**Product:** a folding six-rotor crop-spraying drone frame with its tank, sold without motors, battery, pump or flight controller.

**Who and why**
- A specialist maker sells it through farm-drone dealers, who fit the equipment and repair crash damage.
- Growers carry it between fields by van. One person must fold it.

**Targets**
- 3,000 frames a year.
- 10 kg of liquid (10 L); 25 kg take-off mass.
- Frame with tank: 5.92 kg.
- Bare and folded: within 1,000 × 900 mm, 650 mm high.
- Folds without tools; arms stay folded on farm tracks.
- At least 60 mm between propeller discs.
- A damaged arm can be replaced with hand tools.

**Loads**
- 115 N full thrust per rotor; proof load 1.5 times that.
- 2 g landing at 25 kg, nose-down on both sides of the landing gear.

**Environment**
- Sun, rain, mud and spray chemicals. Electronics bay to IP65.

**Must fit**
- Six motor pods of 0.75 kg with 610 mm propellers. Their clamps take a 35 mm round tube and are 40 mm long and 46 mm across.
- Each pod draws 12.5 A in hover and 58 A for seconds at full thrust. Its leads end in an XT60 plug.
- A 44.4 V battery: 4 kg, 190 × 120 × 100 mm, held by 20 mm webbing.
- A pump of 123 × 76 × 52 mm, with M4 foot holes at 60 × 40 mm.
- 12 mm bore suction hose; 8 mm spray hose to four rotors.

**Maker and suppliers**
- A mid-sized assembler with sheet, tube, machining, printing and finishing shops. Outside suppliers cover plastics, rubber, composites, castings, forgings, extrusions, springs and circuit boards.

**Design reasoning**

## What six rotors ask of the frame

Hover at 25 kg takes 25 × 9.81 / 6 = 41 N per arm; full thrust is 115 N. On six equal arms, neighbouring motors stand as far apart as each stands from the centre. Propellers of 610 mm with a 60 mm gap therefore need a radius of at least 670 mm. I take 703.5 mm to the tube's end, a diagonal of 1,407 mm. That leaves 93 mm between discs with the motors at the tubes' ends, and 73 mm with them centred on their 40 mm clamps.

At full thrust the moment is:

- at the hub's mouth, 156 mm out: 115 × 0.5475 = 63 N·m
- at a fold pivot 346 mm out: 115 × 0.3575 = 41 N·m, or 62 N·m at proof

## Getting 1,407 mm into a 1,000 × 900 mm space

| Choice | Alternative | Why it loses | Taken |
|---|---|---|---|
| Fold | Arms drop about horizontal pins | Thrust turns the arm about its pin, so the lock must hold all 41 N·m | Arms swing sideways about vertical pins, each to the next hinge |
| Lock | Side latch | 0.1 mm of play over a 30 mm knuckle lets the motor move 0.1 × 357 / 30 = 1.2 mm | Threaded sleeve with a cone that takes up play |
| Hub | Two flat plates with tube clamps | Needs a separate sealed box for the electronics | One moulded body with a central well |
| Tank | Behind the battery | 10 kg set 150 mm aft shifts the full aircraft's centre of mass by 60 mm, and it wanders as the tank empties | Under the centre, battery on top |

Each outer arm swings 111.5°, and a sprung clip on the next hinge grips it. Folded, the frame measures 891 × 805 mm.

The parked tube passes 5.8 mm from the next cradle. A 46 mm clamp on a 35 mm tube takes 5.5 mm of that. Each tube end also lies in front of the next cradle, so the user must unclip an arm before swinging the next one straight.

## A hinge that locks without play

The outer tube swings sideways into an open cradle on the hinge body. A leaf on the tube carries the pivot knuckle and the missing part of the cradle's thread. The sleeve slides 45 mm, the last 15 mm on three turns of 5 mm pitch, and its 3° cone closes cradle and leaf on the tube. Drawn back, it clears the cradle's end by 3 mm.

The leaf's edges face the cradle's lips with 0.1 mm of play, which stops the open cradle from twisting round the tube. An aluminium liner backs the tube against the squeeze and takes the leaf's screws.

## Arms: octagonal inside, round outside

The inner tube is an octagon, 33 mm across flats with a 1.2 mm wall. Its flats stop it from turning in the hub. Its section modulus is about 1,020 mm³, so the hub's mouth sees 63,000 / 1,020 = 62 MPa, or 93 MPa at proof, against the 240 MPa yield of 6061-T6.

The tube enters the hub by 95 mm. Two M4 bolts from above draw up a tapped bar inside the tube and clamp its upper flat to the seat's roof. At 1.2 N·m each bolt pulls about 1.2 / (0.2 × 0.004) = 1,500 N. The proof moment, shared about the mouth, asks 1,210 N of the inner bolt, so the joint stays closed only while the nylon's creep leaves about 80% of that pull. Warm, damp nylon can lose more: the pull left must be measured, and spring washers added if it falls short.

The pods fix the outer tube at 35 mm; I give it a 32 mm bore. Stress beyond the cradle is 115 × 298 / 1,268 = 27 MPa. Stiffness decides the material: phenolic laminate, at 7 GPa, would bend 41 × 298³ / (3 × 7,000 × 22,190) = 2.3 mm in hover and 6.5 mm at full thrust. The tube is therefore of carbon fibre in epoxy, ordered with at least 50 GPa along its length, and bends 0.3 mm and 0.9 mm. Bare carbon in the wet corrodes the aluminium liner, so a glass-fibre layer lines the bore, and epoxy seals the ends and holes. At 1.55 g/cm³ a tube weighs about 85 g, against 77 g in phenolic laminate and 149 g in aluminium.

## Tank, battery and ground clearance

The tank hangs between the legs on four M5 bolts. Steel sleeves carry their preload past the hollow ledges. The filler stands 223 mm ahead of the centre, so its 112 mm cap clears the hub's front wall, which is 154 mm ahead. The floor falls to an outlet whose spout stays 77 mm above the ground.

The battery lies on an aluminium plate on the tank, with about 120 mm of height below the hub's electronics hood. The pump hangs under the tank's rear on four blind inserts.

Four 18 mm legs splay 20° to two skids. A nose-down landing at 2 g puts 245 N on each skid tip. Over 200 mm to the leg that is 49 N·m, or 49,000 / 296 = 166 MPa. The same landing on one tip doubles it to 331 MPa, and the skid bends.

## Keeping the electronics dry, and the current

Foam gaskets, 3 mm thick and squeezed to 2 mm, seal the canopy and the bottom cover. The pod leads run inside the arms, past a rounded mouth at each fold, and enter the well through slit rubber grommets. Drain holes let water out of the arm roots. Spray hoses clip under the arms.

Six pods draw 75 A in hover and 348 A at full thrust. The bought battery connector carries 180 A, with 400 A at peak. Twice hover thrust takes about 75 × 2^1.5 = 212 A, so it can't be held for long. The motor feeds have no fuse, because a blown one would stop a rotor in flight.

## What each piece is made of

| Pieces | Material | Process | What it asks of the shape |
|---|---|---|---|
| Hub, bottom cover | PA6-GF30 | Injection moulding | Hub ribs drafted up and down from the arms' plane |
| Hinge body and leaf, lock sleeve, leg sockets, tank clamps, tees | PA6-GF30 | Injection moulding | Pivots reamed; sleeve thread cut on a lathe |
| Canopy, camera blank; lamp lens | ASA; PC | Injection moulding | Open-and-shut tools |
| Parking and hose clips | PA6 | Injection moulding | Thin, springy sections |
| Inner tubes, root bars, legs, skids | Aluminium 6061-T6 | Sawn, anodised | Constant sections |
| Hinge liners | Aluminium 6063-T6 | Sawn extrusion | Ribs along the length |
| Tube liners | Aluminium 6061-T6 | Turned | Round lands |
| Outer tubes | Carbon fibre in epoxy, glass fibre in the bore | Sawn from rolled tube, drilled, sealed | Plain tube |
| Controller plate | Phenolic laminate | Routed | Flat |
| Battery plate, keeper | Aluminium 5052-H32 | Laser-cut | Flat |
| Tank | HDPE | Rotational moulding | Round corners, 3 mm wall |
| Cap, neck ring, outlet, spout | PP | Injection moulding | Cap and outlet threads cut on a lathe |
| Arm grommets, collars, plugs, tether | EPDM | Pressed | Beads that strip from the mould |
| Gaskets, cap seal; outlet seal | Foam; FKM rubber | Die-cut | Flat |
| Foam sleeves | Foam | Foamed in a split mould | Plain bore for the mandrel |
| Distribution board | FR4 | Etched, soldered, varnished | Six motor outlets |

Screws, nuts, washers, inserts, tank sleeves, the cover's grommets, valves and connectors are bought.

## Building and repairing it

1. Fit the hub's inserts and grommets, then close the well from below with the cover, board and sockets.
2. Bolt in the finished inner arms from above, then pin on the outer arms.
3. Add sockets, legs, tank clamps, tees, skids and foam.
4. Bolt up the dressed tank from below.
5. Fit the controller plate, then the canopy.

An outer arm comes off with one pivot bolt. An inner arm takes two bolts. In both cases the canopy and controller plate come off first, so that the pod's leads can be unplugged and drawn out.

## Check against the brief

| Target | Verdict |
|---|---|
| Frame 5.92 kg | Missed: estimated 6.81 kg, to be weighed. 6.81 − 5.92 = 0.89 kg must come off, first from the hub and tank, and the lighter frame must be proved under load |
| 25 kg take-off with 10 kg of liquid | Missed: 6.81 + 4.5 + 4 + 10 = 25.3 kg before the pump; the fill must drop until the equipped aircraft keeps within 25 kg. A frame of 5.92 kg makes 24.4 kg and leaves 0.6 kg for pump, nozzles, hoses and flight controller, which must still be weighed |
| 10 L tank | To be tested; estimated 12 L to the brim |
| 60 mm between discs | Met: 73 mm at the least |
| Folded size | Met: 891 × 805 mm, 547 mm high, within 1,000 × 900 and 650 mm |
| Folding without tools | Met: sleeves and clips work by hand, but each arm must be unclipped before the next can swing straight. Whether one person manages the sleeves' grip is to be tried |
| Arms stay folded | To be tested on the clips, which let go at about 24 N. A pod alone pulls that at 24 × 301 / (0.75 × 9.81 × 337) = 2.9 g sideways; rougher tracks need stiffer jaws |
| 115 N thrust and proof load | To be tested, hinge first, once its stresses are worked out |
| 2 g nose-down landing | Skids hold by calculation, at 166 of 240 MPa. Each front leg takes about 245 × 320 / 120 = 653 N; legs and joints to be worked out for that and tested. One tip alone fails, and would need a thicker skid |
| Sun, rain, mud and chemicals; IP65 bay | To be tested |
| Pod clamp | Fits the tube; folded, only 0.3 mm is left to the next cradle, which moulding tolerances can use up. The fold must stop earlier, on a longer clip, and be tested |
| Pod current | To be tested. The battery connector suffices in hover, at 75 of 180 A; bursts at full thrust take 348 of the connector's 400 A peak, and 58 of 60 A at each pod's XT60. The board's copper and outlets aren't in the model yet, and are to be worked out and tested |
| Battery, pump and hoses | Met: 202 × 127 × 120 mm of room for the battery, M4 inserts at 60 × 40 mm, a 12 mm barb and 8 mm clips |
| Arm replacement | Met: one pivot bolt or two root bolts, after ten screws on canopy and controller plate |
| 3,000 a year | Processes suit; tooling not costed |

The model that follows still has its full weight. Please don't release it for sale until the frame is light enough to lift 10 kg of liquid within 25 kg, and it has held its proof load in that state.

design.py (build123d, millimetres) builds the pieces and their assembly, and ends with product, the parts list, where each made piece names the folder of its shop programs. Part 1 of 3:

FILE: design.py
"""Ring-folding six-arm spraying airframe with its tank, as sold: without motors, battery and pump."""
import functools
import math
from collections import namedtuple

from build123d import *


# Layout
ARMS = range(0, 360, 60)
ARM_Z = 468
DIAGONAL = 1407  # between the motors' centres, which are taken to lie at the tubes' ends
PIVOT_R = 346  # along the arm
PIVOT_Y = 22  # beside the arm's axis
FOLD, UNCLIPPED = 111.5, 20  # a parked tube's end, with room for a 46 mm motor clamp, lies before the next cradle until it has swung out a little
DRAFT = 1
LEAST_DRAFT = 0.6  # ribs, bores and the hub's deep walls
CROWN = 0.15  # of a flat that the parting line crosses

# Fasteners: ISO 273 clearance holes and the holes of brass heat-set inserts. Screws into inserts and liners carry a locking patch
M3_CLEAR, M4_CLEAR, M5_CLEAR = 3.4, 4.5, 5.5
M3_INSERT, M4_INSERT, M5_INSERT = 4, 5, 6
INSERT_L, TANK_INSERT_L = 6, 10
M4_NUT_TRAP = 7.2  # across flats
M3_SEAL, M4_WASHER = (7, 3.2, 0.5), (9, 4.3, 0.8)  # outside, bore, thickness

# Foam gaskets, squeezed by a third when their lids sit on their stops
GASKET_T, GASKET_GAP, GASKET_CORNER = 3, 2, 14

# Inside threads are cut on the lathe, as the moulds have no unscrewing cores
# Two diameters, pitch, width at the groove's root, the height at which the groove begins, its turns; heights of the thread's start and end and of the bore's floor
Nut = namedtuple("Nut", "major minor pitch groove first turns start end floor")
NUT_TAPER, NUT_SEAT = 0.55, 1.5  # the moulded bore stays as a seat beyond the relief
THREAD_START, THREAD_FLANK = 50, 30  # the angle round the axis at which every helix begins; the lean of its flanks

# Hub: heights from the plane of the arms
HUB_R = 156
HUB_QUARTER = [(HUB_R, 31, 0), (123, 62, 0), (HUB_R, -31, 60), (HUB_R, 38, 60)]  # along an arm, beside it, that arm's angle
HUB_TOP, HUB_KNEE, HUB_BOTTOM, HUB_BEVEL = 28, -28, -45, 17
HUB_WALL = 2.2
RIB, RIB_TOP = 1.3, 25
LONG_RIBS, RING_RIBS = (-28, -14, 0, 14, 28), (75, 92, 109)
WELL_FLATS, WELL_SCREW_R = 116, 71
BEVEL_FINS = range(5, 40, 10)
SOCKET_FLATS, SOCKET_LAND, ROOF_LAND = 39.4, 6, 11
# The root bolts draw a tapped bar up inside the tube and clamp its upper flat against the socket's roof, at 1.2 N m
ROOT_BOLTS, ROOT_BOSS, ROOT_CORE, ROOT_SEAT = (92, 126), 12.4, 7.6, 20.5
ROOT_BAR_W, ROOT_BAR_T, ROOT_BAR_FROM, ROOT_BAR_TO = 10, 6, 80, 138
ARM_DRAIN_R, ARM_DRAIN_Y, ARM_DRAIN = 68, 3.5, 4  # lets out what runs in along a folded arm
GRILLE_SLOT, GRILLE_PITCH = 5, 7
SHELF, SHELF_Z = [(16, 98), (33, 130)], 22  # right half of the flat decks fore and aft
PAD_X, PAD_W, PAD_L, PAD_HOLES = 94, 46, 43, (34, 32)
PAD_BAY = (70, 170, 37, 83)
BLANK_W, BLANK_H, BLANK_T, BLANK_FLOOR, BLANK_Z, BLANK_SCREW_X, BLANK_DROP = 84, 28, 3, 1.4, 8, 31, 3
LENS, LENS_Z = [(8, -9), (14, 9)], 13

# Electrics
COVER_FLATS, COVER_CORNER, COVER_T, COVER_STOP, SPIGOT_R = 136, 6, 2, 5.6, 62
HOOD_W, HOOD_FRONT, DUCT_FROM, HOOD_REAR, HOOD_DEPTH, DUCT_DEPTH, BATTERY_PLUG_Z = 47, -8, 48, 110, 27, 24.4, -12.2
SCREW_SHAFT, HOOD_EAR, DRAIN_Y, DRAIN_HOLE, DRAIN_PORTS, DRAIN_UMBRELLA = 6.4, 3, 36, 3, 4.5, 14
BOARD_FLATS, BOARD_T, BOARD_POST, BOARD_SCREW_R = 104, 2, 10, 52
BATTERY_PLUG, PUMP_PLUG_Y, PUMP_PLUG = (42, 20, 56), -21, (18.6, 11.2, 25)
BATTERY_POLES, PUMP_POLES, PLUG_FLANGE, PLUG_CUP = 22, 7.2, 2.5, 9
BATTERY_LEAD, BATTERY_LEAD_HOLE, BATTERY_LEAD_BEND = 8.5, 5.8, 26  # 6 AWG in silicone
GROMMET_X, GROMMET_Y = 14, -41
COVER_GROMMET = (12, 8, 16, 1.5)  # hole, bore, flange, panel
CABLE_WAY, GROMMET_GRIP, GROMMET_NIP, GROMMET_SLIT, GROMMET_SKIN = 22, 3, 1, 1, 0.9  # the cable way passes an XT60 plug
POD_LEADS, POD_LEAD_R = (4, 4, 3), 5.5  # holes, each 0.5 under its lead
CONTROLLER_PLATE, LEAD_SLOT, LEAD_SLOT_X = (134, 84, 1.5), (40, 12), 46

# Inner arm
INNER_FLATS, INNER_WALL, INNER_CORNER, INNER_PLAY = 33, 1.2, 3, 0.2  # wall and play
INNER_FROM, INNER_TO = 61, 339
COLLAR_D, COLLAR_L, COLLAR_RIBS, COLLAR_NIP = 54, 14, 40, 0.4
HINGE_SCREWS, HINGE_PLUG_X, PLUG_HOLE = (-47, -19), -33, 9
NUT_RIB, NUT_RIB_W, NUT_WEB, NUT_EDGE, GLUE_LINE = 4.2, 6, 1.1, 4.5, 0.15  # the hinge liner
BULKHEAD, LEAD_GUIDE = 2, 21  # the hinge body's wall across the ends of tube and liner; its hole keeps the leads off both
INNER_HOSE_R, OUTER_HOSE_X = 248, 200

# Hinge: x along the arm from the pivot
HINGE_FLATS, HINGE_FROM = 38.6, -56
FLANGE_FROM, FLANGE_TO, FLANGE_H, FLANGE_WEB = -3, 7, 22, 3.5
KNUCKLE_R, KNUCKLE_H, KNUCKLE_PLAY, PIVOT_BORE, PIVOT_CORED = 7, 15, 0.2, 6.1, 5.3
THREAD_D, THREAD_ROOT, THREAD_PITCH, THREAD_FROM, THREAD_TO = 43, 41, 5, 17, 39
SLEEVE_NUT = Nut(THREAD_D + 0.3, THREAD_ROOT + 0.3, THREAD_PITCH, 2.75, -1.5, 4.6, 5.5, 19, 27)  # room for 4 mm more travel, which takes up 0.4 of play on the cone
THREAD_POINT, BLUNT_START, BLUNT_DEPTH = (5, 1.6), (-78, -8, 62), 1.9  # pointed ends of the ridges on cradle and leaf; degrees over which the sleeve's first ridge is left out
CONE_ROOT, CONE_ANGLE, STUB_TO, CRADLE_LIP = 40.8, 3, 59, 5
LEAF_EDGE = CRADLE_LIP + 0.1  # the leaf's edges bear on the cradle's lips, so that thrust can't twist the open cradle round the tube
TUBE_D, TUBE_BORE, TUBE_FROM = 35, 32, 7.5  # 35 mm: the seat of clamp-on motor pods
TUBE_TO = DIAGONAL / 2 - PIVOT_R
LEAF_SCREWS, LEAF_SCREW_Y = (14, 42), 19.8
LEAF_SINK = 6.8 + THREAD_D - 2 * LEAF_SCREW_Y  # the countersink at the thread's crest
LEAF_NECK = [(0, 18), (12.8, 13.6), (12.8, 18.6), (5, 23.6)]
LINER_D, LINER_BORE, LINER_L, LINER_CHAMFER = 31.8, 23, 48, 1
LINER_FLANGE_D, LINER_FLANGE, BELL_MOUTH = 34.8, 1, 4.5
WAIST_D, WAIST_FROM, WAIST_TO = 25.5, 11, 30
SLEEVE_D, SLEEVE_RIM, SLEEVE_L, SLEEVE_PARKED, SLEEVE_FLUTES = 50, 52, 57, 62, 28
CLIP_BOLT, CLIP_W, CLIP_JAW, CLIP_MOUTH, CLIP_LUG_H, CLIP_LUG = (5, -30), 14, 3, 27, 14, 4.5
CLIP_BORE, CLIP_CELL, LUG_TIP = 4.2, 8.2, -35
JAW_ROOT, JAW_INSIDE, JAW_OUTSIDE, JAW_SWING = 40.4, 10.2, 13.2, 8  # where each jaw leaves the lattice; degrees. About 24 N pull the tube out, at 2% of strain

# Landing gear
LEG_D, LEG_WALL, LEG_SPLAY, LEG_Y = 18, 1.5, 20, 60  # wall
SKID_X, SKID_Z, SKID_L = 247, 18, 520
FOAM_D, FOAM_L, FOAM_END, FOAM_NIP = 36, 176, 6, 0.75
# The collars' screws take 0.5 N m on sockets and tank clamps and 0.7 N m on tees, above their lock nuts' own drag
CLAMP_D, CLAMP_BORE, CLAMP_SLIT, CLAMP_SCREW_X, CLAMP_EAR, CLAMP_EAR_L, CLAMP_NUT_SEAT = 24, 18.2, 1.6, 14, 11.4, 7, 4
LEG_FROM, LEG_TO = 12, 426  # along the leg from the skid's axis
SOCKET_MOUTH, PAD_T = 394, 4
TANK_CLAMP_AT, TANK_CLAMP_L, FOOT_T = 226, 30, 4
TEE_L, TEE_H, TEE_SEAT = 40, 37, 12.8
CLAMP_SEAT, SOCKET_SCREWS, TANK_CLAMP_SCREWS, TEE_SCREW = 5, (7, 21), (-7, 7), 31
HOSE_BAND, HOSE_CLIP_W, HOSE_EAR, HOSE_GRIP, HOSE_SCREW_DROP = 1.5, 6, 4, 9.2, 5
HOSE_NIP = 0.15  # by which the bands on the arms are smaller than their tubes
LEG_HOSE_AT = 341

# Canopy: heights above its lower edge
CANOPY_WALL = 2
CANOPY_SKIRT_DRAFT = 8
CANOPY_GASKET_W, CANOPY_HOLE = 4, 4.2
DOME_R, DOME_EDGE, DOME_Y = 168, 6, -3  # the circle on which all five domes meet
BRIM_H, REAR_WING_H, FRONT_WING_H, SPINE_H = 23, 37, 43, 49
CREASE_LEAN = 35
SPINE = [(-170, 46), (-90, 52), (0, 55), (90, 52), (170, 44)]  # y, half width
FRONT_WING = [(-170, 102), (-120, 104), (-70, 107), (-20, 107), (30, 106)]
REAR_WING = [(-20, 96), (25, 93), (70, 86), (120, 76), (170, 64)]
FRONT_WING_END = [(0, -200), (150, -200), (150, -54), (0, 27)]  # right half, in plan
DIAMOND = [(0, -60), (107, -60), (109, 14), (60, 48), (0, 48)]
DIAMOND_EDGE_H = 24
CANOPY_SCREW_R = 145
CANOPY_SEAT_H = 9

# Tank: in the product's frame. Each facet of the right half passes through three corners.
TANK_WALL = 3
TANK_EDGE_R, TANK_BLEND_R, TANK_CREASE_R, TANK_RIM_R = 10, 5, 3, (5.5, 5.5, 4.8, 4, 4)
TANK_TOP, DECK_Z, LEDGE_Z, LEDGE_UNDER_Z = 291, 270, 210, 192
BELLY_FACETS = [
    [(0, 0, TANK_TOP), (100, 0, TANK_TOP), (0, 100, TANK_TOP)],
    [(138, 0, TANK_TOP), (168, 0, 208), (168, 100, 208)],  # flank
    [(168, 0, 208), (168, 100, 208), (167, 0, 186)],  # belt
    [(167, 0, 186), (167, 100, 186), (82, 0, 122)],  # bilge
    [(168, -112, 206), (110, -167, 245), (136, -105, 288)],  # front corner, above
    [(168, -112, 206), (110, -167, 245), (82, -134, 124)],  # front corner, below
    [(0, -170, TANK_TOP), (90, -170, TANK_TOP), (0, -190, 250)],  # front, inside the nose
    [(0, -190, 200), (90, -190, 200), (0, -134, 124)],  # chin
    [(168, 108, 206), (136, 98, 288), (72, 144, 272)],  # rear corner, above
    [(168, 108, 200), (88, 160, 200), (82, 112, 140)],  # rear corner, below
    [(0, 144, 272), (72, 144, 272), (0, 160, 204)],  # stern, above
    [(0, 160, 200), (72, 160, 200), (0, 118, 140)],  # stern, below
    [(0, -110, 118), (80, -110, 118), (0, 118, 140)],  # floor, falling to the outlet
]
CHEEK_FACETS = [
    [(108, -166, 246), (64, -226, 259), (78, -172, 280)],
    [(108, -166, 246), (64, -226, 259), (62, -136, 140)],
    [(108, -166, 246), (90, -110, 246), (62, -136, 140)],
    [(0, -226, 250), (64, -226, 250), (0, -136, 136)],
    [(0, 0, 278), (90, 0, 278), (0, -100, 278)],
    [(0, -110, 0), (90, -110, 0), (0, -110, 100)],
]
FILLER_Y, FILLER_Z, FILLER_TILT = -223, 282, 10
NOSE_R, NOSE_ROOT_W, NOSE_L, NOSE_FOOT, NOSE_TOP = 66, 72, 110, 134, TANK_TOP + 1
NOSE_UNDER = [(0, -290, 252), (60, -290, 252), (0, -122, 124)]
NECK_D, NECK_H, NECK_BORE, RING_SEAT = 98, 30, 86, 102.4
NECK_CREST, NECK_PITCH, NECK_THREAD_Z, NECK_TURNS = 102, 5, 17.5, 1.75
DECK_W, DECK_FRONT, RECESS_LEAN = 90, -136, 32
STRAP_GAP, STRAP_Z = 24, 278
CHANNEL_W, CHANNEL_DEPTH, CHANNEL_RAMP = 24, 5, 45  # under each row of strap slots; the ramps at their ends turn the webbing up into the outer slots
LEDGE_X, LEDGE_L = 141, 78
SCOOP_X, SCOOP_Z, SCOOP_L = 128, 236, 16
TANK_BOLT_X, TANK_BOLT_HOLE = 155, 7
LIMITER_BORE, LIMITER_FLANGE_D, LIMITER_FLANGE = 5.4, 13, 1  # steel sleeves take the tank bolts' preload past the hollow ledge
SUMP_Y, SUMP_Z, SUMP_D, SUMP_BORE = -89, 97, 30, 18
SUMP_CREST, SUMP_PITCH, SUMP_THREAD_Z, SUMP_TURNS = 32.4, 3, 2.1, 3.75
SHOULDER_INSERT_X, BRIDGE_INSERT, POCKET_DEPTH = 115, (52, -159), 13
PUMP_Y, PUMP_HOLES = 60, (60, 40)  # blind M4 inserts under the floor, for the foot plate of the buyer's pump

# On the tank
PLATE_W, PLATE_FRONT, PLATE_REAR, PLATE_T = 172, -130, 100, 2
FRONT_SCREW_Y, KNOB_Y, KEEPER_SCREW_Y = PLATE_SCREWS = (-122, 94, 112)
TONGUE, FINGER_HOLE, FINGER_HOLE_Y = [(36, PLATE_REAR), (22, 152)], 22, 134
KEEPER_W, KEEPER_T, TIE_SLOT, TIE_SLOT_AT = 17, 4, (8, 3), (61, -120)
KEEPER_HOLE = 6  # for M5, with room for the scatter of the tank's inserts
HERRINGBONE_FROM, HERRINGBONE_PITCH, HERRINGBONE_COUNT, HERRINGBONE_ANGLE = -73, 14, 10, 28
STRAP_SLOTS_X, STRAP_SLOTS_Y = (65, 73), (-54, 0, 54)
CAP_D, CAP_SKIRT, CAP_WALL, CAP_LOBES = 112, 17, 2.5, 12
CAP_SEAL_T, OUTLET_SEAL_T, SEAL_GAP = 2.5, 2, 1.6  # the cap's is of foam, which a hand can squeeze
CAP_NUT = Nut(NECK_CREST + 1, NECK_D + 1, NECK_PITCH, 1.6, -18.66, 2.7, -15.5, -7.5, 0)
SPOUT_FLANGE_D, SPOUT_FLANGE, SPOUT_D, SPOUT_BORE, SPOUT_DROP, BARB_D, BARB_END = 27, 2.5, 13, 7.8, 11.5, 12, 36  # barb: hose of 12 mm bore
OUTLET_NUT = Nut(SUMP_CREST + 0.6, SUMP_D + 0.6, SUMP_PITCH, 0.8, 0.46, 5.4, 15, 2.2, -SPOUT_FLANGE)
CAP_SEAL, OUTLET_SEAL = (CAP_NUT.minor + 1, NECK_BORE), (OUTLET_NUT.major + 0.5, SUMP_BORE + 2)  # tight in their seats and captive behind the threads
TETHER_W, TETHER_T, TETHER_EYE = 16, 2, (60, 7)
VENT_BOSS, VENT_HOLE, VENT_HEAD, VENT_TOP, VENT_INLET = 19, 14, 28, CAP_WALL + TETHER_T + 0.3, 3
DUCKBILL_D, DUCKBILL_L, UMBRELLA_D = 8, 18, 11
VENT_FOOT, VENT_SEAT, VENT_LIFT, RELIEF_W, RELIEF_SPAN = -3, VENT_TOP + 0.5, 2, 2, 9.8
RING_FROM, RING_TO, RING_T, RING_GAP, RING_EAR, RING_TAPER = 0.5, 12.5, 2.5, 8, 3.5, 0.25
OUTLET_D, OUTLET_SKIRT, OUTLET_BASE, OUTLET_EYE, OUTLET_FLUTES = 40, 16, -5, 24, 12


UP = (Align.CENTER, Align.CENTER, Align.MIN)
DOWN = (Align.CENTER, Align.CENTER, Align.MAX)
FILLER = Pos(0, FILLER_Y, FILLER_Z) * Rot(FILLER_TILT, 0, 0)


def lean(height, angle=DRAFT):
    return abs(height) * math.tan(math.radians(angle))


def swung(x, y, angle):
    c, s = math.cos(math.radians(angle)), math.sin(math.radians(angle))
    return x * c - y * s, x * s + y * c


def both_sides(half):
    """The whole outline from its right half, anticlockwise."""
    return [*half, *[(-x, y) for x, y in half[::-1] if x]]


def oblong(x0, x1, y0, y1):
    return [(x0, y0), (x1, y0), (x1, y1), (x0, y1)]


def regular(flats, sides):
    """A regular outline with a flat square to x."""
    return [swung(flats / 2 / math.cos(math.pi / sides), 0, (k + 0.5) * 360 / sides) for k in range(sides)]


def inset(outline, by):
    """An anticlockwise outline with every side moved inward."""
    moved = []
    for before, corner, after in zip([outline[-1], *outline], outline, [*outline[1:], outline[0]]):
        a, b = (Vector(p[1] - q[1], q[0] - p[0]).normalized() for p, q in ((before, corner), (corner, after)))
        point = Vector(corner) + (a + b) * (by / (1 + a.dot(b)))
        moved.append((point.X, point.Y))
    return moved


def drafted(outline, *levels, on=Plane.XY):
    """A flat-sided loft of one outline through levels (height, inset)."""
    rings = [[on.from_local_coords((x, y, z)) for x, y in inset(outline, by)] for z, by in sorted(levels)]
    sides = [(low[k - 1], low[k], high[k], high[k - 1]) for low, high in zip(rings, rings[1:]) for k in range(len(outline))]
    return Solid(Shell([Face(Wire.make_polygon(corners)) for corners in (rings[0][::-1], *sides, rings[-1])])).fix()


def turned(*profile, on=Plane.XY):
    """A revolve of (diameter, height) corners about the plane's normal."""
    with BuildPart() as body:
        with BuildSketch(Plane(on.origin, x_dir=on.x_dir, z_dir=-on.y_dir)):
            Polygon(*[(d / 2, z) for d, z in profile], align=None)
        revolve(axis=Axis(on.origin, on.z_dir))
    return body.part


def rod(*steps, on=Plane.XY):
    """A solid revolve through (diameter, height) steps."""
    return turned((0, steps[0][1]), *steps, (0, steps[-1][1]), on=on)


def boss(d, tip, root, on=Plane.XY, angle=LEAST_DRAFT):
    """A drafted post or core pin: d at its tip, thicker toward its root."""
    (low, low_r), (high, high_r) = sorted([(tip, d / 2), (root, d / 2 + lean(root - tip, angle))])
    return Solid.make_cone(low_r, high_r, high - low, on.offset(low))


def thread_ridge(root_d, crest_d, crest_w, pitch, start, turns):
    """A right-hand trapezoid ridge; its middle starts at that height."""
    foot = root_d / 2 + math.copysign(0.3, root_d - crest_d)
    half = crest_w / 2 + lean(crest_d / 2 - foot, THREAD_FLANK)
    with BuildPart() as ridge:
        with BuildLine():
            Helix(pitch, pitch * turns, foot, center=(0, 0, start))
        with BuildSketch(Plane.XZ):
            Polygon((foot, start - half), (crest_d / 2, start - crest_w / 2), (crest_d / 2, start + crest_w / 2), (foot, start + half), align=None)
        sweep(is_frenet=True)
    return Rot(0, 0, THREAD_START) * ridge.part


def nut_room(nut, threaded):
    """The drafted bore that the mould leaves, then the minor diameter, the relief and the thread's groove."""
    outward = math.copysign(1, nut.start - nut.end)
    lead_in, relief = nut.start + outward, nut.major + 0.2
    cored = rod((nut.minor - 0.1, lead_in), (nut.minor - NUT_TAPER, nut.floor))
    if not threaded:
        return [cored]
    grooves = [thread_ridge(nut.minor, nut.major, nut.groove, nut.pitch, nut.first + k * nut.pitch, min(1, nut.turns - k)) for k in range(math.ceil(nut.turns))]
    return [cored, rod((nut.minor, lead_in), (nut.minor, nut.end), (relief, nut.end), (relief, nut.floor + outward * NUT_SEAT)), *grooves]


def upright(x, y, z=0):
    return Plane((x, y, z), x_dir=(1, 0, 0), z_dir=(0, 0, 1))


def along_x(x=0, y=0, z=0):
    return Plane((x, y, z), x_dir=(0, 1, 0), z_dir=(1, 0, 0))


def along_y(x=0, y=0, z=0):
    return Plane((x, y, z), x_dir=(0, 0, 1), z_dir=(0, 1, 0))


def octagon(flats):
    """An upright octagon whose two vertical flats are crowned for draft."""
    corners = regular(flats, 8)
    return [(flats / 2 + CROWN, 0), *corners[:4], (-flats / 2 - CROWN, 0), *corners[4:]]


def slab(outline, half, angle=DRAFT, on=Plane.XY):
    """An outline extruded to both sides of a parting plane, with draft."""
    return drafted(outline, (-half, lean(half, angle)), (0, 0), (half, lean(half, angle)), on=on)


HUB_CORNERS = [swung(*corner) for corner in HUB_QUARTER]
HUB_OUTLINE = both_sides([(x, -y) for x, y in HUB_CORNERS[::-1]] + HUB_CORNERS)
HUB_FACE = HUB_CORNERS[-1][1]
CANOPY_GASKET = inset(HUB_OUTLINE, 0.1)
QUARTERS = [(1, -1), (1, 1), (-1, 1), (-1, -1)]
PAD_SCREWS = [(sx * PAD_X + i * PAD_HOLES[0] / 2, sy * LEG_Y + j * PAD_HOLES[1] / 2) for sx, sy in QUARTERS for i, j in QUARTERS]
COVER_SCREWS = [swung(WELL_SCREW_R, 0, a + 30) for a in ARMS]
CONTROLLER_SCREWS = [(x, y) for x, y in COVER_SCREWS if abs(x) > 1]
BOARD_SCREWS = [swung(BOARD_SCREW_R, 0, a) for a in (30, 150, 210, 330)]
BATTERY_SEAT = Pos(0, HOOD_REAR, BATTERY_PLUG_Z) * Rot(90, 0, 0)
PUMP_SEAT = Pos(0, PUMP_PLUG_Y, -COVER_T)
TANK_BOLTS = [(sx * TANK_BOLT_X, sy * LEG_Y) for sx, sy in QUARTERS]
TANK_INSERTS = [(0, y, DECK_Z) for y in PLATE_SCREWS] + [(sx * SHOULDER_INSERT_X, sy * LEG_Y, TANK_TOP) for sx, sy in QUARTERS]
TANK_INSERTS += [(side * BRIDGE_INSERT[0], BRIDGE_INSERT[1], NOSE_TOP) for side in (1, -1)]
CANOPY_Z = HUB_TOP + GASKET_GAP
POST_TOP = CANOPY_Z + CANOPY_SEAT_H - CANOPY_WALL
LEG = Pos(SKID_X, 0, SKID_Z) * Rot(0, -LEG_SPLAY, 0)


def on_hub_face(z):
    """A place on the hub's front wall: x across, y up the wall, z out of it."""
    return Pos(0, -lean(HUB_TOP - z, LEAST_DRAFT) - HUB_FACE, z) * Rot(90 - LEAST_DRAFT, 0, 0)


def inverted(x, y, z=0):
    return Plane((x, y, z), x_dir=(1, 0, 0), z_dir=(0, 0, -1))


def insert_hole(d, depth, on):
    """The seat of a heat-set insert, cored on below it with draft."""
    return rod((d - 2 * lean(depth - INSERT_L, LEAST_DRAFT), -depth), (d, -INSERT_L), (d, 0.5), on=on)


BLANK_SCREWS = [on_hub_face(BLANK_Z) * Pos(x, -BLANK_DROP) for x in (BLANK_SCREW_X, -BLANK_SCREW_X)]
LENS_PLACE = Rot(0, 0, 180) * on_hub_face(LENS_Z)


def tube_socket(floor, mouth, clamped=False):
    """The drafted room for an inner tube along x, with an undrafted land on each of its four screwed flats. A clamped tube lies against a wider land in the roof."""
    flats, half = INNER_FLATS + INNER_PLAY, INNER_FLATS / 2
    side = (half + INNER_PLAY / 2, SOCKET_LAND)
    roof, sole = ((half, ROOF_LAND), (half + INNER_PLAY, SOCKET_LAND)) if clamped else (side, side)
    lands = [[swung(*p, 90 * k) for p in oblong(at, flats, -width / 2, width / 2)] for k, (at, width) in enumerate((side, roof, side, sole))]
    axis = along_x(z=(roof[0] - sole[0]) / 2)
    with BuildPart() as room:
        add(drafted(regular(flats, 8), (floor, -0.05), (mouth, -0.05 - lean(mouth - floor, LEAST_DRAFT)), on=axis))
        add([drafted(land, (floor, 0), (mouth, 0), on=along_x()) for land in lands], mode=Mode.SUBTRACT)
        add(drafted(regular(flats, 8), (mouth - math.copysign(4, mouth - floor), 0.2), (mouth, -0.3 - lean(mouth - floor, LEAST_DRAFT)), on=axis))
    return room.part


def on_arms(shapes):
    return [Rot(0, 0, a) * shape for a in ARMS[:2] for shape in shapes]


def hub_ribs(tip, root):
    """The rib grid and the well's wall in the hub's first quarter, thinnest at tip."""
    levels = (tip, 0), (root, -lean(root - tip, LEAST_DRAFT))
    strips = [oblong(WELL_FLATS / 2, HUB_R + 5, y - RIB / 2, y + RIB / 2) for y in LONG_RIBS]
    strips += [oblong(r - RIB / 2, r + RIB / 2, -lean(r, 30) - 0.3, lean(r, 30) + 0.3) for r in RING_RIBS]
    strips += [oblong(ROOT_BOLTS[1] - RIB / 2, ROOT_BOLTS[1] + RIB / 2, LONG_RIBS[0] + 0.5, LONG_RIBS[-1] - 0.5)]
    strips += [[swung(*p, 30) for p in oblong(WELL_FLATS / 2, HUB_R - HUB_BEVEL - 2.5, -RIB / 2, RIB / 2)]]
    bosses = [boss(ROOT_BOSS, tip, root, on=upright(r, 0)) for r in ROOT_BOLTS] + [boss(8, tip, root, on=upright(*COVER_SCREWS[0]))]
    return [drafted(regular(WELL_FLATS + 2 * HUB_WALL, 6), *levels), *on_arms([drafted(strip, *levels) for strip in strips] + bosses)]


def socket_shadow(way):
    """An arm socket and what it hides from the mould half on that side."""
    a, b = regular(SOCKET_FLATS, 8)[:2]
    half = [(a[0] + lean(60, LEAST_DRAFT), a[1] - 60), a, b]
    return drafted([(y, way * z) for y, z in both_sides(half)][::way], (WELL_FLATS / 2, lean(HUB_R - INNER_FROM, LEAST_DRAFT)), (HUB_R + 5, 0), on=along_x())


def hub_skin():
    """Widest in the plane of the arms, where the mould parts."""
    return drafted(HUB_OUTLINE, (HUB_BOTTOM, HUB_BEVEL), (HUB_KNEE, 0), (0, -lean(HUB_TOP, LEAST_DRAFT)), (HUB_TOP, 0))


def hub_upper_cells():
    knee, deck = lean(HUB_TOP - HUB_KNEE, LEAST_DRAFT), HUB_WALL / 2
    with BuildPart() as cells:
        add(drafted(HUB_OUTLINE, (HUB_BOTTOM + 6, HUB_BEVEL - HUB_WALL), (HUB_KNEE + 1, HUB_WALL + knee), (HUB_TOP + 1, HUB_WALL)))
        Box(HUB_R, HUB_R, 200, align=(Align.MIN, Align.MIN, Align.CENTER), mode=Mode.INTERSECT)
        add(drafted(HUB_OUTLINE, (HUB_BOTTOM, HUB_BEVEL - 0.5), (deck, HUB_BEVEL)), mode=Mode.SUBTRACT)
        add(drafted(oblong(*PAD_BAY), (HUB_BOTTOM, -HUB_WALL - 0.5), (deck, -HUB_WALL)), mode=Mode.SUBTRACT)
        add(drafted(both_sides(SHELF), (0, -HUB_WALL - 0.3), (SHELF_Z + HUB_WALL + 1, -HUB_WALL)), mode=Mode.SUBTRACT)
        add(on_arms([socket_shadow(1)]), mode=Mode.SUBTRACT)
        add(drafted(oblong(BLANK_SCREW_X - 4, BLANK_SCREW_X + 4, HUB_FACE - 8.5, HUB_FACE), (HUB_BOTTOM, -0.7), (BLANK_Z + 1, 0)), mode=Mode.SUBTRACT)
        add(hub_ribs(RIB_TOP, HUB_BOTTOM), mode=Mode.SUBTRACT)
    return cells.part


def hub_lower_cells():
    below, deck = HUB_BOTTOM - 1, -HUB_WALL / 2
    with BuildPart() as bay:
        add(drafted(oblong(*PAD_BAY), (below, -0.5), (deck, 0)))
        add(drafted(HUB_OUTLINE, (below, HUB_WALL - 0.2), (deck, HUB_WALL + 0.3)), mode=Mode.INTERSECT)
    with BuildPart() as cells:
        add(drafted(HUB_OUTLINE, (below, HUB_BEVEL + HUB_WALL - 0.5), (deck, HUB_BEVEL + HUB_WALL)))
        add([bay.part, drafted(both_sides(SHELF), (deck - 1, -0.3), (SHELF_Z + 1, 0))])
        Box(HUB_R, HUB_R, 200, align=(Align.MIN, Align.MIN, Align.CENTER), mode=Mode.INTERSECT)
        add(hub_ribs(below, HUB_TOP), mode=Mode.SUBTRACT)
        add([boss(9.2, HUB_KNEE, 0, on=upright(x, y)) for x, y in PAD_SCREWS if x > 0 < y], mode=Mode.SUBTRACT)
        x, y = max(PAD_SCREWS)
        add(drafted(oblong(x + 1, x + 10, y - 3, y + 5), (HUB_KNEE, 0), (0, -0.3)), mode=Mode.SUBTRACT)  # joins the outermost boss to the wall
        grille = [oblong(HUB_R - HUB_BEVEL + 1, HUB_R - 3.5, k * GRILLE_PITCH - GRILLE_SLOT / 2, k * GRILLE_PITCH + GRILLE_SLOT / 2) for k in range(-2, 3)]
        add(on_arms([drafted(slot, (below, -0.2), (deck, 0.3)) for slot in grille]))
        add(on_arms([socket_shadow(-1)]), mode=Mode.SUBTRACT)
    return [cell for cell in cells.solids() if cell.volume > 0.75 * cell.area]  # slimmer ones would be fins of steel


def arm_seat():
    """The room for an arm in the hub, and its cable way through the wall of the well."""
    with BuildPart() as seat:
        add(tube_socket(INNER_FROM - 0.3, HUB_R + 0.8, clamped=True))
        add(boss(CABLE_WAY - 0.1, WELL_FLATS / 2 - 4, INNER_FROM, on=along_x()))
    return seat.part


def arm_drain():
    return boss(ARM_DRAIN, 2 - INNER_FLATS / 2, -SOCKET_FLATS / 2 - 1, on=upright(ARM_DRAIN_R, ARM_DRAIN_Y))


def hub_quarter():
    fin = [(HUB_FACE - HUB_BEVEL - 0.5, HUB_BOTTOM + 0.5), (HUB_FACE - 12, HUB_BOTTOM + 0.5), (HUB_FACE - 1.5, HUB_KNEE - 5), (HUB_FACE - 1.2, HUB_KNEE + 0.5)]
    with BuildPart() as fins:
        add([drafted(oblong(x - 1, x + 1, 100, HUB_R), (HUB_BOTTOM, 0), (0, -lean(HUB_BOTTOM))) for x in BEVEL_FINS])
        add(drafted(fin, (0, 0), (50, 0), on=along_x()), mode=Mode.INTERSECT)
    with BuildPart() as quarter:
        add(hub_skin())
        Box(HUB_R + 1, HUB_R + 1, 200, align=(Align.MIN, Align.MIN, Align.CENTER), mode=Mode.INTERSECT)
        add(fins.part)
        add(drafted(oblong(*PAD_BAY), (HUB_BOTTOM - 1, -1), (HUB_KNEE, -0.6)), mode=Mode.SUBTRACT)
        add([insert_hole(M4_INSERT, 26, inverted(x, y, HUB_KNEE)) for x, y in PAD_SCREWS if x > 0 < y], mode=Mode.SUBTRACT)
        add(drafted(regular(WELL_FLATS, 6), (HUB_BOTTOM - 1, -0.1), (0, 0.4), (HUB_TOP + 1, 0.1)), mode=Mode.SUBTRACT)
        add([hub_upper_cells(), *hub_lower_cells()], mode=Mode.SUBTRACT)
    return quarter.part


def make_hub():
    holes = [arm_seat(), arm_drain(), insert_hole(M3_INSERT, 15, upright(CANOPY_SCREW_R, 0, POST_TOP))]
    holes += [insert_hole(M3_INSERT, 34, face) for face in (upright(*COVER_SCREWS[0], RIB_TOP), inverted(*COVER_SCREWS[0], HUB_BOTTOM))]
    for r in ROOT_BOLTS:
        holes += [rod((M4_CLEAR, 1), (M4_CLEAR, ROOT_SEAT), (9.3, ROOT_SEAT), (9.5, HUB_TOP), on=upright(r, 0))]
        holes += [boss(ROOT_CORE, 1 - INNER_FLATS / 2, HUB_BOTTOM - 1, on=upright(r, 0))]  # cores the lower boss and drains the seat
    windows = [insert_hole(M3_INSERT, INSERT_L + 0.5, Plane(place)) for place in BLANK_SCREWS] + [lens_window()]
    for sx, sy in QUARTERS:  # coring of the blocks behind the front and rear walls; the front ones hold the camera blank's inserts
        windows += [drafted(regular(4.2, 4), (HUB_BOTTOM - 1, -0.55), (0 if sy < 0 else BLANK_Z - 1, 0), on=upright(sx * BLANK_SCREW_X, sy * (HUB_FACE - 4.9)))]
    quarter = hub_quarter()
    half = [quarter, quarter.mirror(Plane.YZ)]
    with BuildPart() as hub:
        add(half + [Rot(0, 0, 180) * side for side in half] + [boss(8, POST_TOP, SOCKET_FLATS / 2 - 1, on=upright(*swung(CANOPY_SCREW_R, 0, a))) for a in ARMS])
        add([Rot(0, 0, a) * hole for a in ARMS for hole in holes] + windows, mode=Mode.SUBTRACT)
    return hub.part


def make_arm_grommet():
    """Seals a pod's two power leads and its signal lead, each in its own hole. The skin is cut along a slit to lay a lead in from the side, and the cable way squeezes the slits shut"""
    barrel, back = CABLE_WAY + GROMMET_NIP, -GROMMET_GRIP - 2
    with BuildPart() as grommet:
        add(rod((barrel - 2, back), (barrel + 1, -GROMMET_GRIP - 0.5), (barrel + 1, -GROMMET_GRIP), (barrel, -GROMMET_GRIP), (barrel, 0), (barrel + 5, 0), (barrel + 4, 2)))
        with BuildSketch(Plane.XY.offset(back)):
            for d, place in zip(POD_LEADS, PolarLocations(POD_LEAD_R, len(POD_LEADS), start_angle=90).local_locations):
                with Locations(place):
                    Circle(d / 2)
                    Rectangle(barrel, GROMMET_SLIT, align=(Align.MIN, Align.CENTER))
        extrude(amount=2 - GROMMET_SKIN - back, mode=Mode.SUBTRACT)
    return grommet.part


def lens_window():
    return drafted(both_sides(LENS), (-HUB_WALL - 1, 0), (1, -0.1), on=Plane(LENS_PLACE))


def make_canopy_gasket():
    """Self-adhesive, on the hub's rim"""
    with BuildPart() as gasket:
        with BuildSketch():
            Polygon(*CANOPY_GASKET, align=None)
            Polygon(*inset(CANOPY_GASKET, CANOPY_GASKET_W), align=None, mode=Mode.SUBTRACT)
        extrude(amount=GASKET_T, dir=(0, 0, 1))
    return gasket.part


def make_camera_blank():
    with BuildPart() as blank:
        with BuildSketch():
            RectangleRounded(BLANK_W, BLANK_H, 5)
        extrude(amount=BLANK_T, taper=DRAFT)
        chamfer(blank.edges().group_by(Axis.Z)[-1], 0.8)
        with BuildSketch(Plane.XY.offset(BLANK_FLOOR)):
            with Locations((0, -BLANK_DROP)):
                SlotOverall(17, 7)  # knock-out for the camera's lead
                with GridLocations(2 * BLANK_SCREW_X, 0, 2, 1):
                    Circle(3.6)
                with Locations(*[(x, 0) for x in (-19, -14, 14, 19)]):
                    Circle(1)
        extrude(amount=BLANK_T, mode=Mode.SUBTRACT)
        with Locations((0, -BLANK_Z - 0.5)):
            Box(12, 5, 0.5, align=UP, mode=Mode.SUBTRACT)  # clears the hub's gate
        with Locations((BLANK_SCREW_X, -BLANK_DROP), (-BLANK_SCREW_X, -BLANK_DROP)):
            Hole(M3_CLEAR / 2)
    return blank.part


def make_lamp_lens():
    with BuildPart() as lens:
        add(drafted(both_sides(LENS), (0, -2.4), (2, -2.35)))
        add(drafted(both_sides(LENS), (-1.5, 0.15), (0, 0.05)))
        add([drafted(oblong(x - 0.9, x + 0.9, -7, 7), (1.5, 0.5), (2.1, 0)) for x in range(-6, 7, 3)], mode=Mode.SUBTRACT)
    return lens.part


def cover_outline():
    with BuildSketch() as outline:
        Polygon(*regular(COVER_FLATS, 6), align=None)
        fillet(outline.vertices(), COVER_CORNER)
    return outline.sketch


def panel_cutout(length, width, spacing):
    with BuildSketch() as cutout:
        RectangleRounded(length + 0.4, width + 0.4, 2)
        with GridLocations(spacing, 0, 2, 1):
            Circle(M3_CLEAR / 2)
    return cutout.sketch


def duct_room():
    """The two ways for the battery's leads, one on each side of the rear cover screw, and the socket's room behind them."""
    length, width, _ = BATTERY_PLUG
    half, end = SCREW_SHAFT / 2 + COVER_T, WELL_SCREW_R + SCREW_SHAFT / 2 + COVER_T
    section = oblong(-width / 2 - 0.2, width / 2 + 0.2, -length / 2 - 0.2, length / 2 + 0.2)
    with BuildPart() as room:
        add(drafted(section, (DUCT_FROM - 1, lean(HOOD_REAR - DUCT_FROM, LEAST_DRAFT)), (HOOD_REAR, 0), on=along_y(z=BATTERY_PLUG_Z)))
        add(drafted(both_sides([(half + 0.3, DUCT_FROM - 2), (half, end - 3), (half - 3, end)]), (-HOOD_DEPTH, 0), (0, 0)), mode=Mode.SUBTRACT)
    return room.part


def hood_room():
    return drafted(oblong(-HOOD_W / 2, HOOD_W / 2, HOOD_FRONT, DUCT_FROM + COVER_T), (0, COVER_T), (COVER_T - HOOD_DEPTH, COVER_T + lean(HOOD_DEPTH - COVER_T, LEAST_DRAFT)))


def make_bottom_cover():
    """Shuts the well from below and carries the board and both sockets. Its hood drains at its lowest point, and a duct takes the battery's socket aft toward the hub's edge"""
    ear = BATTERY_PLUG[2] / 2 + 5
    with BuildPart() as cover:
        extrude(cover_outline(), amount=-COVER_T)
        for rear, depth in ((DUCT_FROM + COVER_T, HOOD_DEPTH), (HOOD_REAR - 1, DUCT_DEPTH)):
            add(drafted(oblong(-HOOD_W / 2, HOOD_W / 2, HOOD_FRONT, rear), (0, 0), (-depth, lean(depth, LEAST_DRAFT))))
        add(drafted(oblong(-ear, ear, HOOD_REAR - HOOD_EAR, HOOD_REAR + 1), (0, -lean(BATTERY_PLUG_Z, LEAST_DRAFT)), (-DUCT_DEPTH, lean(BATTERY_PLUG_Z, LEAST_DRAFT))))
        split(bisect_by=along_y(0, HOOD_REAR), keep=Keep.BOTTOM)
        add([hood_room(), duct_room()], mode=Mode.SUBTRACT)
        shaft_from, shaft_to = DUCT_FROM + COVER_T + 1, WELL_SCREW_R + SCREW_SHAFT / 2
        with BuildSketch(Plane.XY.offset(-COVER_T)):  # the driver's way to the rear screw
            with Locations((0, (shaft_from + shaft_to) / 2)):
                SlotOverall(shaft_to - shaft_from, SCREW_SHAFT, rotation=90)
        extrude(amount=-HOOD_DEPTH, taper=-LEAST_DRAFT, mode=Mode.SUBTRACT)
        with Locations(*[(x, DRAIN_Y, -HOOD_DEPTH) for x in (-DRAIN_PORTS, 0, DRAIN_PORTS)]):
            Cylinder(DRAIN_HOLE / 2, COVER_T, align=UP, mode=Mode.SUBTRACT)
        add([boss(7.4, BOARD_POST, 0, on=upright(*spot)) for spot in BOARD_SCREWS] + [boss(COVER_STOP, GASKET_GAP, 0, on=upright(*spot)) for spot in COVER_SCREWS])
        add([insert_hole(M3_INSERT, BOARD_POST, upright(*spot, BOARD_POST)) for spot in BOARD_SCREWS], mode=Mode.SUBTRACT)
        with BuildSketch():
            with Locations((0, PUMP_PLUG_Y)):
                add(panel_cutout(*PUMP_PLUG))
            with Locations(*COVER_SCREWS):
                Circle(M3_CLEAR / 2 + 0.1)
            with Locations((GROMMET_X, GROMMET_Y), (-GROMMET_X, GROMMET_Y)):
                Circle(COVER_GROMMET[0] / 2)
        extrude(amount=COVER_T + GASKET_GAP, both=True, mode=Mode.SUBTRACT)
        with Locations(*[(x, GROMMET_Y, COVER_GROMMET[3] - COVER_T) for x in (GROMMET_X, -GROMMET_X)]):
            Cylinder(COVER_GROMMET[2] / 2 + 1, COVER_T, align=UP, mode=Mode.SUBTRACT)
        with Locations(*[BATTERY_SEAT * Pos(side * BATTERY_PLUG[2] / 2, 0) for side in (1, -1)]):
            Cylinder(M3_CLEAR / 2, 3 * HOOD_EAR, mode=Mode.SUBTRACT)
        with BuildSketch():  # spigot in the well
            Polygon(*regular(WELL_FLATS - 0.6, 6), align=None)
            Circle(SPIGOT_R, mode=Mode.INTERSECT)
            Polygon(*regular(WELL_FLATS - 4, 6), align=None, mode=Mode.SUBTRACT)
        extrude(amount=GASKET_GAP + 1)
    return cover.part


def make_cover_gasket():
    with BuildSketch() as opening:
        Polygon(*regular(WELL_FLATS, 6), align=None)
        fillet(opening.vertices(), GASKET_CORNER)
    with BuildPart() as gasket:
        with BuildSketch():
            add(cover_outline())
            add(opening.sketch, mode=Mode.SUBTRACT)
            with Locations(*COVER_SCREWS):
                Circle(COVER_STOP / 2, mode=Mode.SUBTRACT)
        extrude(amount=GASKET_T, dir=(0, 0, 1))
    return gasket.part


def make_distribution_board():
    with BuildPart() as board:
        with BuildSketch():
            Polygon(*regular(BOARD_FLATS, 6), align=None)
            with Locations(*BOARD_SCREWS):
                Circle(1.6, mode=Mode.SUBTRACT)
            for y, poles, d in ((0, BATTERY_POLES, BATTERY_LEAD_HOLE), (PUMP_PLUG_Y, PUMP_POLES, 2.9)):  # the sockets' leads
                with Locations((poles / 2, y), (-poles / 2, y)):
                    Circle(d / 2, mode=Mode.SUBTRACT)
        extrude(amount=BOARD_T)
    return board.part


def make_controller_plate():
    length, width, thickness = CONTROLLER_PLATE
    with BuildPart() as plate:
        with BuildSketch():
            RectangleRounded(length, width, 7)
            with Locations(*CONTROLLER_SCREWS):
                Circle(M3_CLEAR / 2, mode=Mode.SUBTRACT)
            with GridLocations(2 * LEAD_SLOT_X, 0, 2, 1):
                SlotOverall(*LEAD_SLOT, rotation=90, mode=Mode.SUBTRACT)
        extrude(amount=thickness)
    return plate.part


def dome_radius(height):
    return (DOME_R**2 + (height - DOME_EDGE) ** 2) / (2 * (height - DOME_EDGE))


def dome(height, depth):
    """A spherical crown, depth under the canopy's skin."""
    with BuildPart() as crown:
        with Locations(Location((0, DOME_Y, height - dome_radius(height)), (0, 90, 0))):
            Sphere(dome_radius(height) - depth)
    return crown.part


def creased(rows, height, depth):
    """A band of one dome between two leaning creases."""
    radius, reach = dome_radius(height), 30
    with BuildPart() as band:
        for y, half in rows:
            z = height - radius + math.sqrt(radius**2 - (y - DOME_Y) ** 2 - half**2)
            x = half - depth / math.cos(math.radians(CREASE_LEAN))
            with BuildSketch(Plane.XZ.offset(-y)):
                Polygon(*both_sides([(x + lean(reach, CREASE_LEAN), z - reach), (x - lean(reach, CREASE_LEAN), z + reach)]), align=None)
        loft()
        add(dome(height, depth), mode=Mode.INTERSECT)
    return band.part


@functools.cache
def canopy_body(depth=0):
    """All that lies more than depth under the canopy's skin."""
    slant = depth / math.cos(math.radians(CREASE_LEAN))
    leaning = [(z, slant + (z - DIAMOND_EDGE_H) * lean(1, CREASE_LEAN)) for z in (5, SPINE_H)]
    with BuildPart() as front_wings:
        add(creased(FRONT_WING, FRONT_WING_H, depth))
        add(drafted(both_sides(FRONT_WING_END[1:]), *leaning), mode=Mode.INTERSECT)
    with BuildPart() as diamonds:
        add(dome(REAR_WING_H + 1, depth))
        add(drafted(both_sides(DIAMOND[1:-1]), *leaning), mode=Mode.INTERSECT)
    skirt = drafted(HUB_OUTLINE, (-depth, depth - lean(depth)), (1.8, depth + lean(1.8)), (SPINE_H + 5, depth + lean(SPINE_H + 3, CANOPY_SKIRT_DRAFT)))
    with BuildPart() as body:
        for tier in (dome(BRIM_H, depth), creased(REAR_WING, REAR_WING_H, depth), diamonds.part, front_wings.part, creased(SPINE, SPINE_H, depth)):
            add(tier & skirt)
    return body.part


def make_canopy():
    seats = [upright(*swung(CANOPY_SCREW_R, 0, a), CANOPY_SEAT_H) for a in ARMS]
    with BuildPart() as room:
        add(canopy_body(CANOPY_WALL))
        add([boss(11, -CANOPY_WALL, 12, on=seat, angle=3) for seat in seats], mode=Mode.SUBTRACT)
    with BuildPart() as canopy:
        add(canopy_body())
        add(room.part, mode=Mode.SUBTRACT)
        add([rod((CANOPY_HOLE, -5), (CANOPY_HOLE, 0), (7.8, 0), (8.4, 12), on=seat) for seat in seats], mode=Mode.SUBTRACT)
    return canopy.part


def inner_section(depth=0):
    with BuildSketch() as section:
        Polygon(*regular(INNER_FLATS - 2 * depth, 8), align=None)
        fillet(section.vertices(), INNER_CORNER - depth)
    return section.sketch


def make_inner_tube():
    """Along x, from the hub's centre."""
    with BuildPart() as tube:
        with BuildSketch(along_x(INNER_FROM)):
            add(inner_section())
            add(inner_section(INNER_WALL), mode=Mode.SUBTRACT)
        extrude(amount=INNER_TO - INNER_FROM)
        with Locations(*[(r, 0) for r in ROOT_BOLTS]):
            Cylinder(M4_CLEAR / 2, INNER_FLATS, align=UP, mode=Mode.SUBTRACT)
        with Locations((ARM_DRAIN_R, ARM_DRAIN_Y)):
            Cylinder(ARM_DRAIN / 2, INNER_FLATS, align=DOWN, mode=Mode.SUBTRACT)
        with Locations((PIVOT_R + HINGE_PLUG_X, 0)):
            Cylinder(PLUG_HOLE / 2, 50, mode=Mode.SUBTRACT)
        with Locations(*[Pos(PIVOT_R + x, 0) * Rot(a, 0, 0) for x in HINGE_SCREWS for a in (0, 90)]):
            Cylinder(M3_CLEAR / 2, 50, mode=Mode.SUBTRACT)
    return tube.part


def make_root_bar():
    """Takes the root bolts' threads and spreads their pull to the corners of the inner tube's upper flat. It is bonded there with epoxy, on two pins through the holes"""
    with BuildPart() as bar:
        with BuildSketch(along_x(ROOT_BAR_FROM)):
            Rectangle(ROOT_BAR_W, ROOT_BAR_T)
        extrude(amount=ROOT_BAR_TO - ROOT_BAR_FROM)
        with Locations(*[(r, 0) for r in ROOT_BOLTS]):
            Hole(2)  # M4
    return bar.part


def hinge_liner_section():
    crest = INNER_FLATS / 2 - INNER_WALL - GLUE_LINE - NUT_RIB
    with BuildSketch() as bore:
        Polygon(*regular(2 * (crest + NUT_RIB - NUT_WEB), 8), align=None)
        with PolarLocations(crest, 4):
            Rectangle(NUT_RIB, NUT_RIB_W, align=(Align.MIN, Align.CENTER), mode=Mode.SUBTRACT)
        fillet(bore.vertices(), 1)
    with BuildSketch() as section:
        add(inner_section(INNER_WALL + GLUE_LINE))
        add(bore.sketch, mode=Mode.SUBTRACT)
    return section.sketch


def make_hinge_liner():
    """Bonded into the inner tube, where the hinge body's bulkhead pushes it home: its four ribs take the threads of the hinge's screws"""
    with BuildPart() as liner:
        with BuildSketch(along_x(HINGE_SCREWS[0] - NUT_EDGE)):
            add(hinge_liner_section())
        extrude(amount=INNER_TO - PIVOT_R - HINGE_SCREWS[0] + NUT_EDGE)
        with Locations((HINGE_PLUG_X, 0)):
            Cylinder(PLUG_HOLE / 2 + 1, 50, mode=Mode.SUBTRACT)
        with Locations(*[Pos(x, 0) * Rot(a, 0, 0) for x in HINGE_SCREWS for a in (0, 90)]):
            Cylinder(1.5, 50, mode=Mode.SUBTRACT)  # M3
    return liner.part

def make_root_collar():
    with BuildPart() as collar:
        add(rod((COLLAR_D, 0), (COLLAR_D - 1, COLLAR_L - 2), (COLLAR_D - 5, COLLAR_L)))
        extrude(inner_section(COLLAR_NIP), amount=COLLAR_L, mode=Mode.SUBTRACT)
        add(turned((0, 0), (47, 0), (46, COLLAR_L - 4), (41, COLLAR_L - 4), (40, 0.9), (0, 0.9)), mode=Mode.SUBTRACT)  # cored from the back
        with Locations((0, 0, 2)):
            with PolarLocations(COLLAR_D / 2, COLLAR_RIBS):
                Box(2.6, 1.8, COLLAR_L, align=UP, mode=Mode.SUBTRACT)
    return collar.part


def make_hinge_plug():
    grip = (HINGE_FLATS - INNER_FLATS) / 2 + INNER_WALL
    with BuildPart() as plug:
        add(rod((8, -grip - 2), (PLUG_HOLE + 1, -grip - 0.5), (PLUG_HOLE + 1, -grip), (PLUG_HOLE, -grip), (PLUG_HOLE, 0), (14, 0), (14, 1), (12, 1.8)))
        add(boss(5, -0.5, -grip - 3), mode=Mode.SUBTRACT)
    return plug.part


def cone_d(x):
    return CONE_ROOT - 2 * lean(x - THREAD_TO, CONE_ANGLE)


def groove_flares(angle, start):
    """Widen each groove toward a seam of cradle and leaf, so that the ridges end in points and lead the sleeve's thread across it."""
    run, half = THREAD_POINT
    first, outward = start + THREAD_PITCH * ((angle - THREAD_START) % 360) / 360, (*swung(1, 0, angle), 0)
    planes = [Plane((0, 0, first + turn * THREAD_PITCH), x_dir=(0, 0, 1), z_dir=outward) for turn in range(5) if first + turn * THREAD_PITCH < THREAD_TO + 1]
    return [drafted([(half, 0), (0, run), (-half, 0), (0, -run)], (THREAD_ROOT / 2 - 0.1, 0), (THREAD_D / 2 + 0.3, -lean(1.4, THREAD_FLANK)), on=plane) for plane in planes]


@functools.cache
def threaded_barrel():
    """The round that cradle and leaf make together: a right-hand trapezoid thread, then the clamping cone."""
    crest, root, start = THREAD_D / 2 + 0.3, THREAD_ROOT / 2, THREAD_FROM + 1
    with BuildPart() as groove:
        with BuildLine():
            Helix(THREAD_PITCH, THREAD_PITCH, root)
        with BuildSketch(Plane.XZ):
            Polygon((root, -0.6), (crest, -1.4), (crest, 1.4), (root, 0.6), align=None)
        sweep(is_frenet=True)
    with BuildPart() as barrel:
        add(rod((THREAD_D, FLANGE_TO - 1), (THREAD_D, THREAD_TO - 1), (CONE_ROOT, THREAD_TO), (cone_d(STUB_TO - 0.5), STUB_TO - 0.5), (cone_d(STUB_TO) - 1, STUB_TO)))
        for turn in range(5):
            add(Pos(0, 0, start + turn * THREAD_PITCH) * Rot(0, 0, THREAD_START) * groove.part, mode=Mode.SUBTRACT)
        add([flare for side in (1, -1) for flare in groove_flares(side * math.degrees(math.acos(CRADLE_LIP / root)), start)], mode=Mode.SUBTRACT)
    return along_x().location * barrel.part


FOLDED = Pos(0, PIVOT_Y) * Rot(0, 0, FOLD) * Pos(0, -PIVOT_Y)
CLIP_PLACE = Pos(*CLIP_BOLT) * Rot(0, 0, FOLD - 150)  # x square to the neighbour's parked tube
CLIP_REACH = ((Pos(PIVOT_R, 0) * CLIP_PLACE).inverse() * Rot(0, 0, -60) * Pos(PIVOT_R, 0) * FOLDED).position.X
EAR = [(FLANGE_TO, 25), (5.5, 27.5), (3, 29), (-13, 29), (-16, 26), (-16, 17), (FLANGE_FROM, -2)]
EAR_POCKETS = [[(-13.8, 23), (-7.8, 23), (-6.5, 27), (-12, 27), (-13.8, 25.2)], [(-13.8, 17.8), (-12.3, 15.6), (-7, 18.6), (-7.8, 21.2), (-13.8, 21.2)],
               [(-11.2, 14), (-7.4, 8.4), (-4.2, 15.4), (-6, 17)], [(-6.2, 6.6), (-2, 0.6), (-0.9, 0.6), (-0.9, 14.2), (-2.5, 14.6)],
               [(1.2, 0.6), (4.4, 0.6), (4.4, 15.4), (1.2, 14.2)], oblong(-0.9, 4.4, -7.6, -1)]  # the last one cores the flange's bar


def hinge_bore():
    floor = INNER_TO - PIVOT_R
    return [tube_socket(floor, HINGE_FROM - 1), rod((LEAD_GUIDE + 1.6, floor), (LEAD_GUIDE, floor + 0.8), (LEAD_GUIDE, floor + BULKHEAD + 0.5), on=along_x())]


def lead_bay():
    """The flange's room between bulkhead and cradle, open toward the pivot, in which the motor leads swing."""
    high, back = KNUCKLE_H + KNUCKLE_PLAY, -INNER_FLATS / 2 + 0.2
    section = oblong(-high, high, INNER_TO - PIVOT_R + BULKHEAD, FLANGE_TO + 1)
    with BuildPart() as bay:
        add(drafted(section, (back, lean(CRADLE_LIP - back, LEAST_DRAFT)), (CRADLE_LIP, 0), (PIVOT_Y - 1, 0), on=along_y()))
        add(drafted([(back, -7), (-7, back), (40, back), (40, -back), (-7, -back), (back, 7)], (HINGE_FROM, 0), (FLANGE_TO + 1, 0), on=along_x()), mode=Mode.INTERSECT)
        with Locations((0, PIVOT_Y)):
            Cylinder(KNUCKLE_R + 2 * KNUCKLE_PLAY, 2 * high)
    return bay.part


def flange_corings(start):
    """The flange's two corners on the clip's side are hollow from behind."""
    return [drafted([(-21, 8 * way), (-9.5, 19.5 * way), (-21, 19.5 * way)][::way], (start, 0), (FLANGE_FROM - 0.5, 0), (FLANGE_TO - FLANGE_WEB + 0.5, 0.1), on=along_x()) for way in (1, -1)]


def cored_hole(d, x, y):
    """A hole left by two drafted pins that meet at the parting."""
    mouth = d + 2 * lean(30, LEAST_DRAFT)
    return rod((mouth, -30), (d, 0), (mouth, 30), on=upright(x, y))


def pivot_hole(reamed):
    return rod((PIVOT_BORE, -30), (PIVOT_BORE, 30), on=upright(0, PIVOT_Y)) if reamed else cored_hole(PIVOT_CORED, 0, PIVOT_Y)


def cradle_slot(start, end):
    seat = TUBE_D / 2 + 0.05
    with BuildPart() as slot:
        with BuildSketch(along_x(start)):
            with BuildLine():
                ThreePointArc((0, seat), (-seat, 0), (0, -seat))
                Polyline((0, -seat), (80, -seat - lean(80)), (80, seat + lean(80)), (0, seat))
            make_face()
        extrude(amount=end - start, dir=(1, 0, 0))
    return slot.part


def make_hinge_body(reamed=True):
    fork, web = KNUCKLE_H + KNUCKLE_PLAY, FLANGE_TO - FLANGE_WEB
    with BuildPart() as socket:
        add(drafted(octagon(HINGE_FLATS), (HINGE_FROM, 0), (FLANGE_FROM + 1, 0), on=along_x()))
        fillet([e for e in socket.edges().filter_by(Axis.X) if abs(e.center().Z) > 1], 5)
    with BuildPart() as pockets:
        add([drafted(pocket, (fork + 2.5, 0.15), (FLANGE_H + 1, 0)) for pocket in EAR_POCKETS])
        add(drafted(regular(HINGE_FLATS - 1, 8), (HINGE_FROM, 0), (FLANGE_TO, 0), on=along_x()), mode=Mode.SUBTRACT)
        mirror(about=Plane.XY)
    with BuildPart() as cradle:
        add(threaded_barrel())
        add(cradle_slot(0, STUB_TO + 1), mode=Mode.SUBTRACT)
        split(bisect_by=along_y(0, CRADLE_LIP), keep=Keep.BOTTOM)
    with BuildPart() as lug:
        add([CLIP_PLACE * slab(regular(2 * CLIP_LUG, 4), CLIP_LUG_H, LEAST_DRAFT), slab(oblong(web, FLANGE_TO, CLIP_BOLT[1], -22), CLIP_LUG_H, LEAST_DRAFT)])
        add(slab(oblong(-20, 20, LUG_TIP, 0), FLANGE_H, LEAST_DRAFT), mode=Mode.INTERSECT)
    with BuildPart() as body:
        add(slab([(FLANGE_FROM, -20), (web, -20), (web, -23), (FLANGE_TO, -23), *EAR], FLANGE_H, LEAST_DRAFT))
        add(drafted(oblong(-fork, fork, -13, FLANGE_TO + 1), (PIVOT_Y - KNUCKLE_R, 0), (31, 0), on=along_y()), mode=Mode.SUBTRACT)
        add([socket.part, cradle.part, lug.part])
        add(lead_bay(), mode=Mode.SUBTRACT)
        add(pockets.part, mode=Mode.SUBTRACT)
        add([*hinge_bore(), *flange_corings(FLANGE_FROM - 1), pivot_hole(reamed), cored_hole(CLIP_BORE, *CLIP_BOLT)], mode=Mode.SUBTRACT)
        with Locations((HINGE_PLUG_X, 0)):
            Cylinder(PLUG_HOLE / 2, 60, mode=Mode.SUBTRACT)
        with Locations(*[Pos(x, 0) * Rot(a, 0, 0) for x in HINGE_SCREWS for a in (0, 90)]):
            Cylinder(M3_CLEAR / 2, HINGE_FLATS + 1, mode=Mode.SUBTRACT)
    return body.part


def make_hinge_leaf(drilled=True):
    with BuildPart() as leaf:
        add(threaded_barrel())
        add(drafted(oblong(-FLANGE_H, FLANGE_H, TUBE_FROM, STUB_TO + 1), (LEAF_EDGE, 0), (30, 0), on=along_y()), mode=Mode.INTERSECT)
        add(rod((2 * KNUCKLE_R - 0.3, -KNUCKLE_H), (2 * KNUCKLE_R, 0), (2 * KNUCKLE_R - 0.3, KNUCKLE_H), on=upright(0, PIVOT_Y)))
        add(slab(LEAF_NECK, KNUCKLE_H, LEAST_DRAFT))
        add(rod((TUBE_D + 0.1, TUBE_FROM - 0.1), (TUBE_D + 0.1, STUB_TO + 1), on=along_x()), mode=Mode.SUBTRACT)
        add(pivot_hole(drilled), mode=Mode.SUBTRACT)
        for x in LEAF_SCREWS if drilled else ():
            add(rod((3.2, -8), (3.2, -1.8), (LEAF_SINK + 1, THREAD_D / 2 - LEAF_SCREW_Y + 0.5), on=along_y(x, LEAF_SCREW_Y)), mode=Mode.SUBTRACT)
    return leaf.part
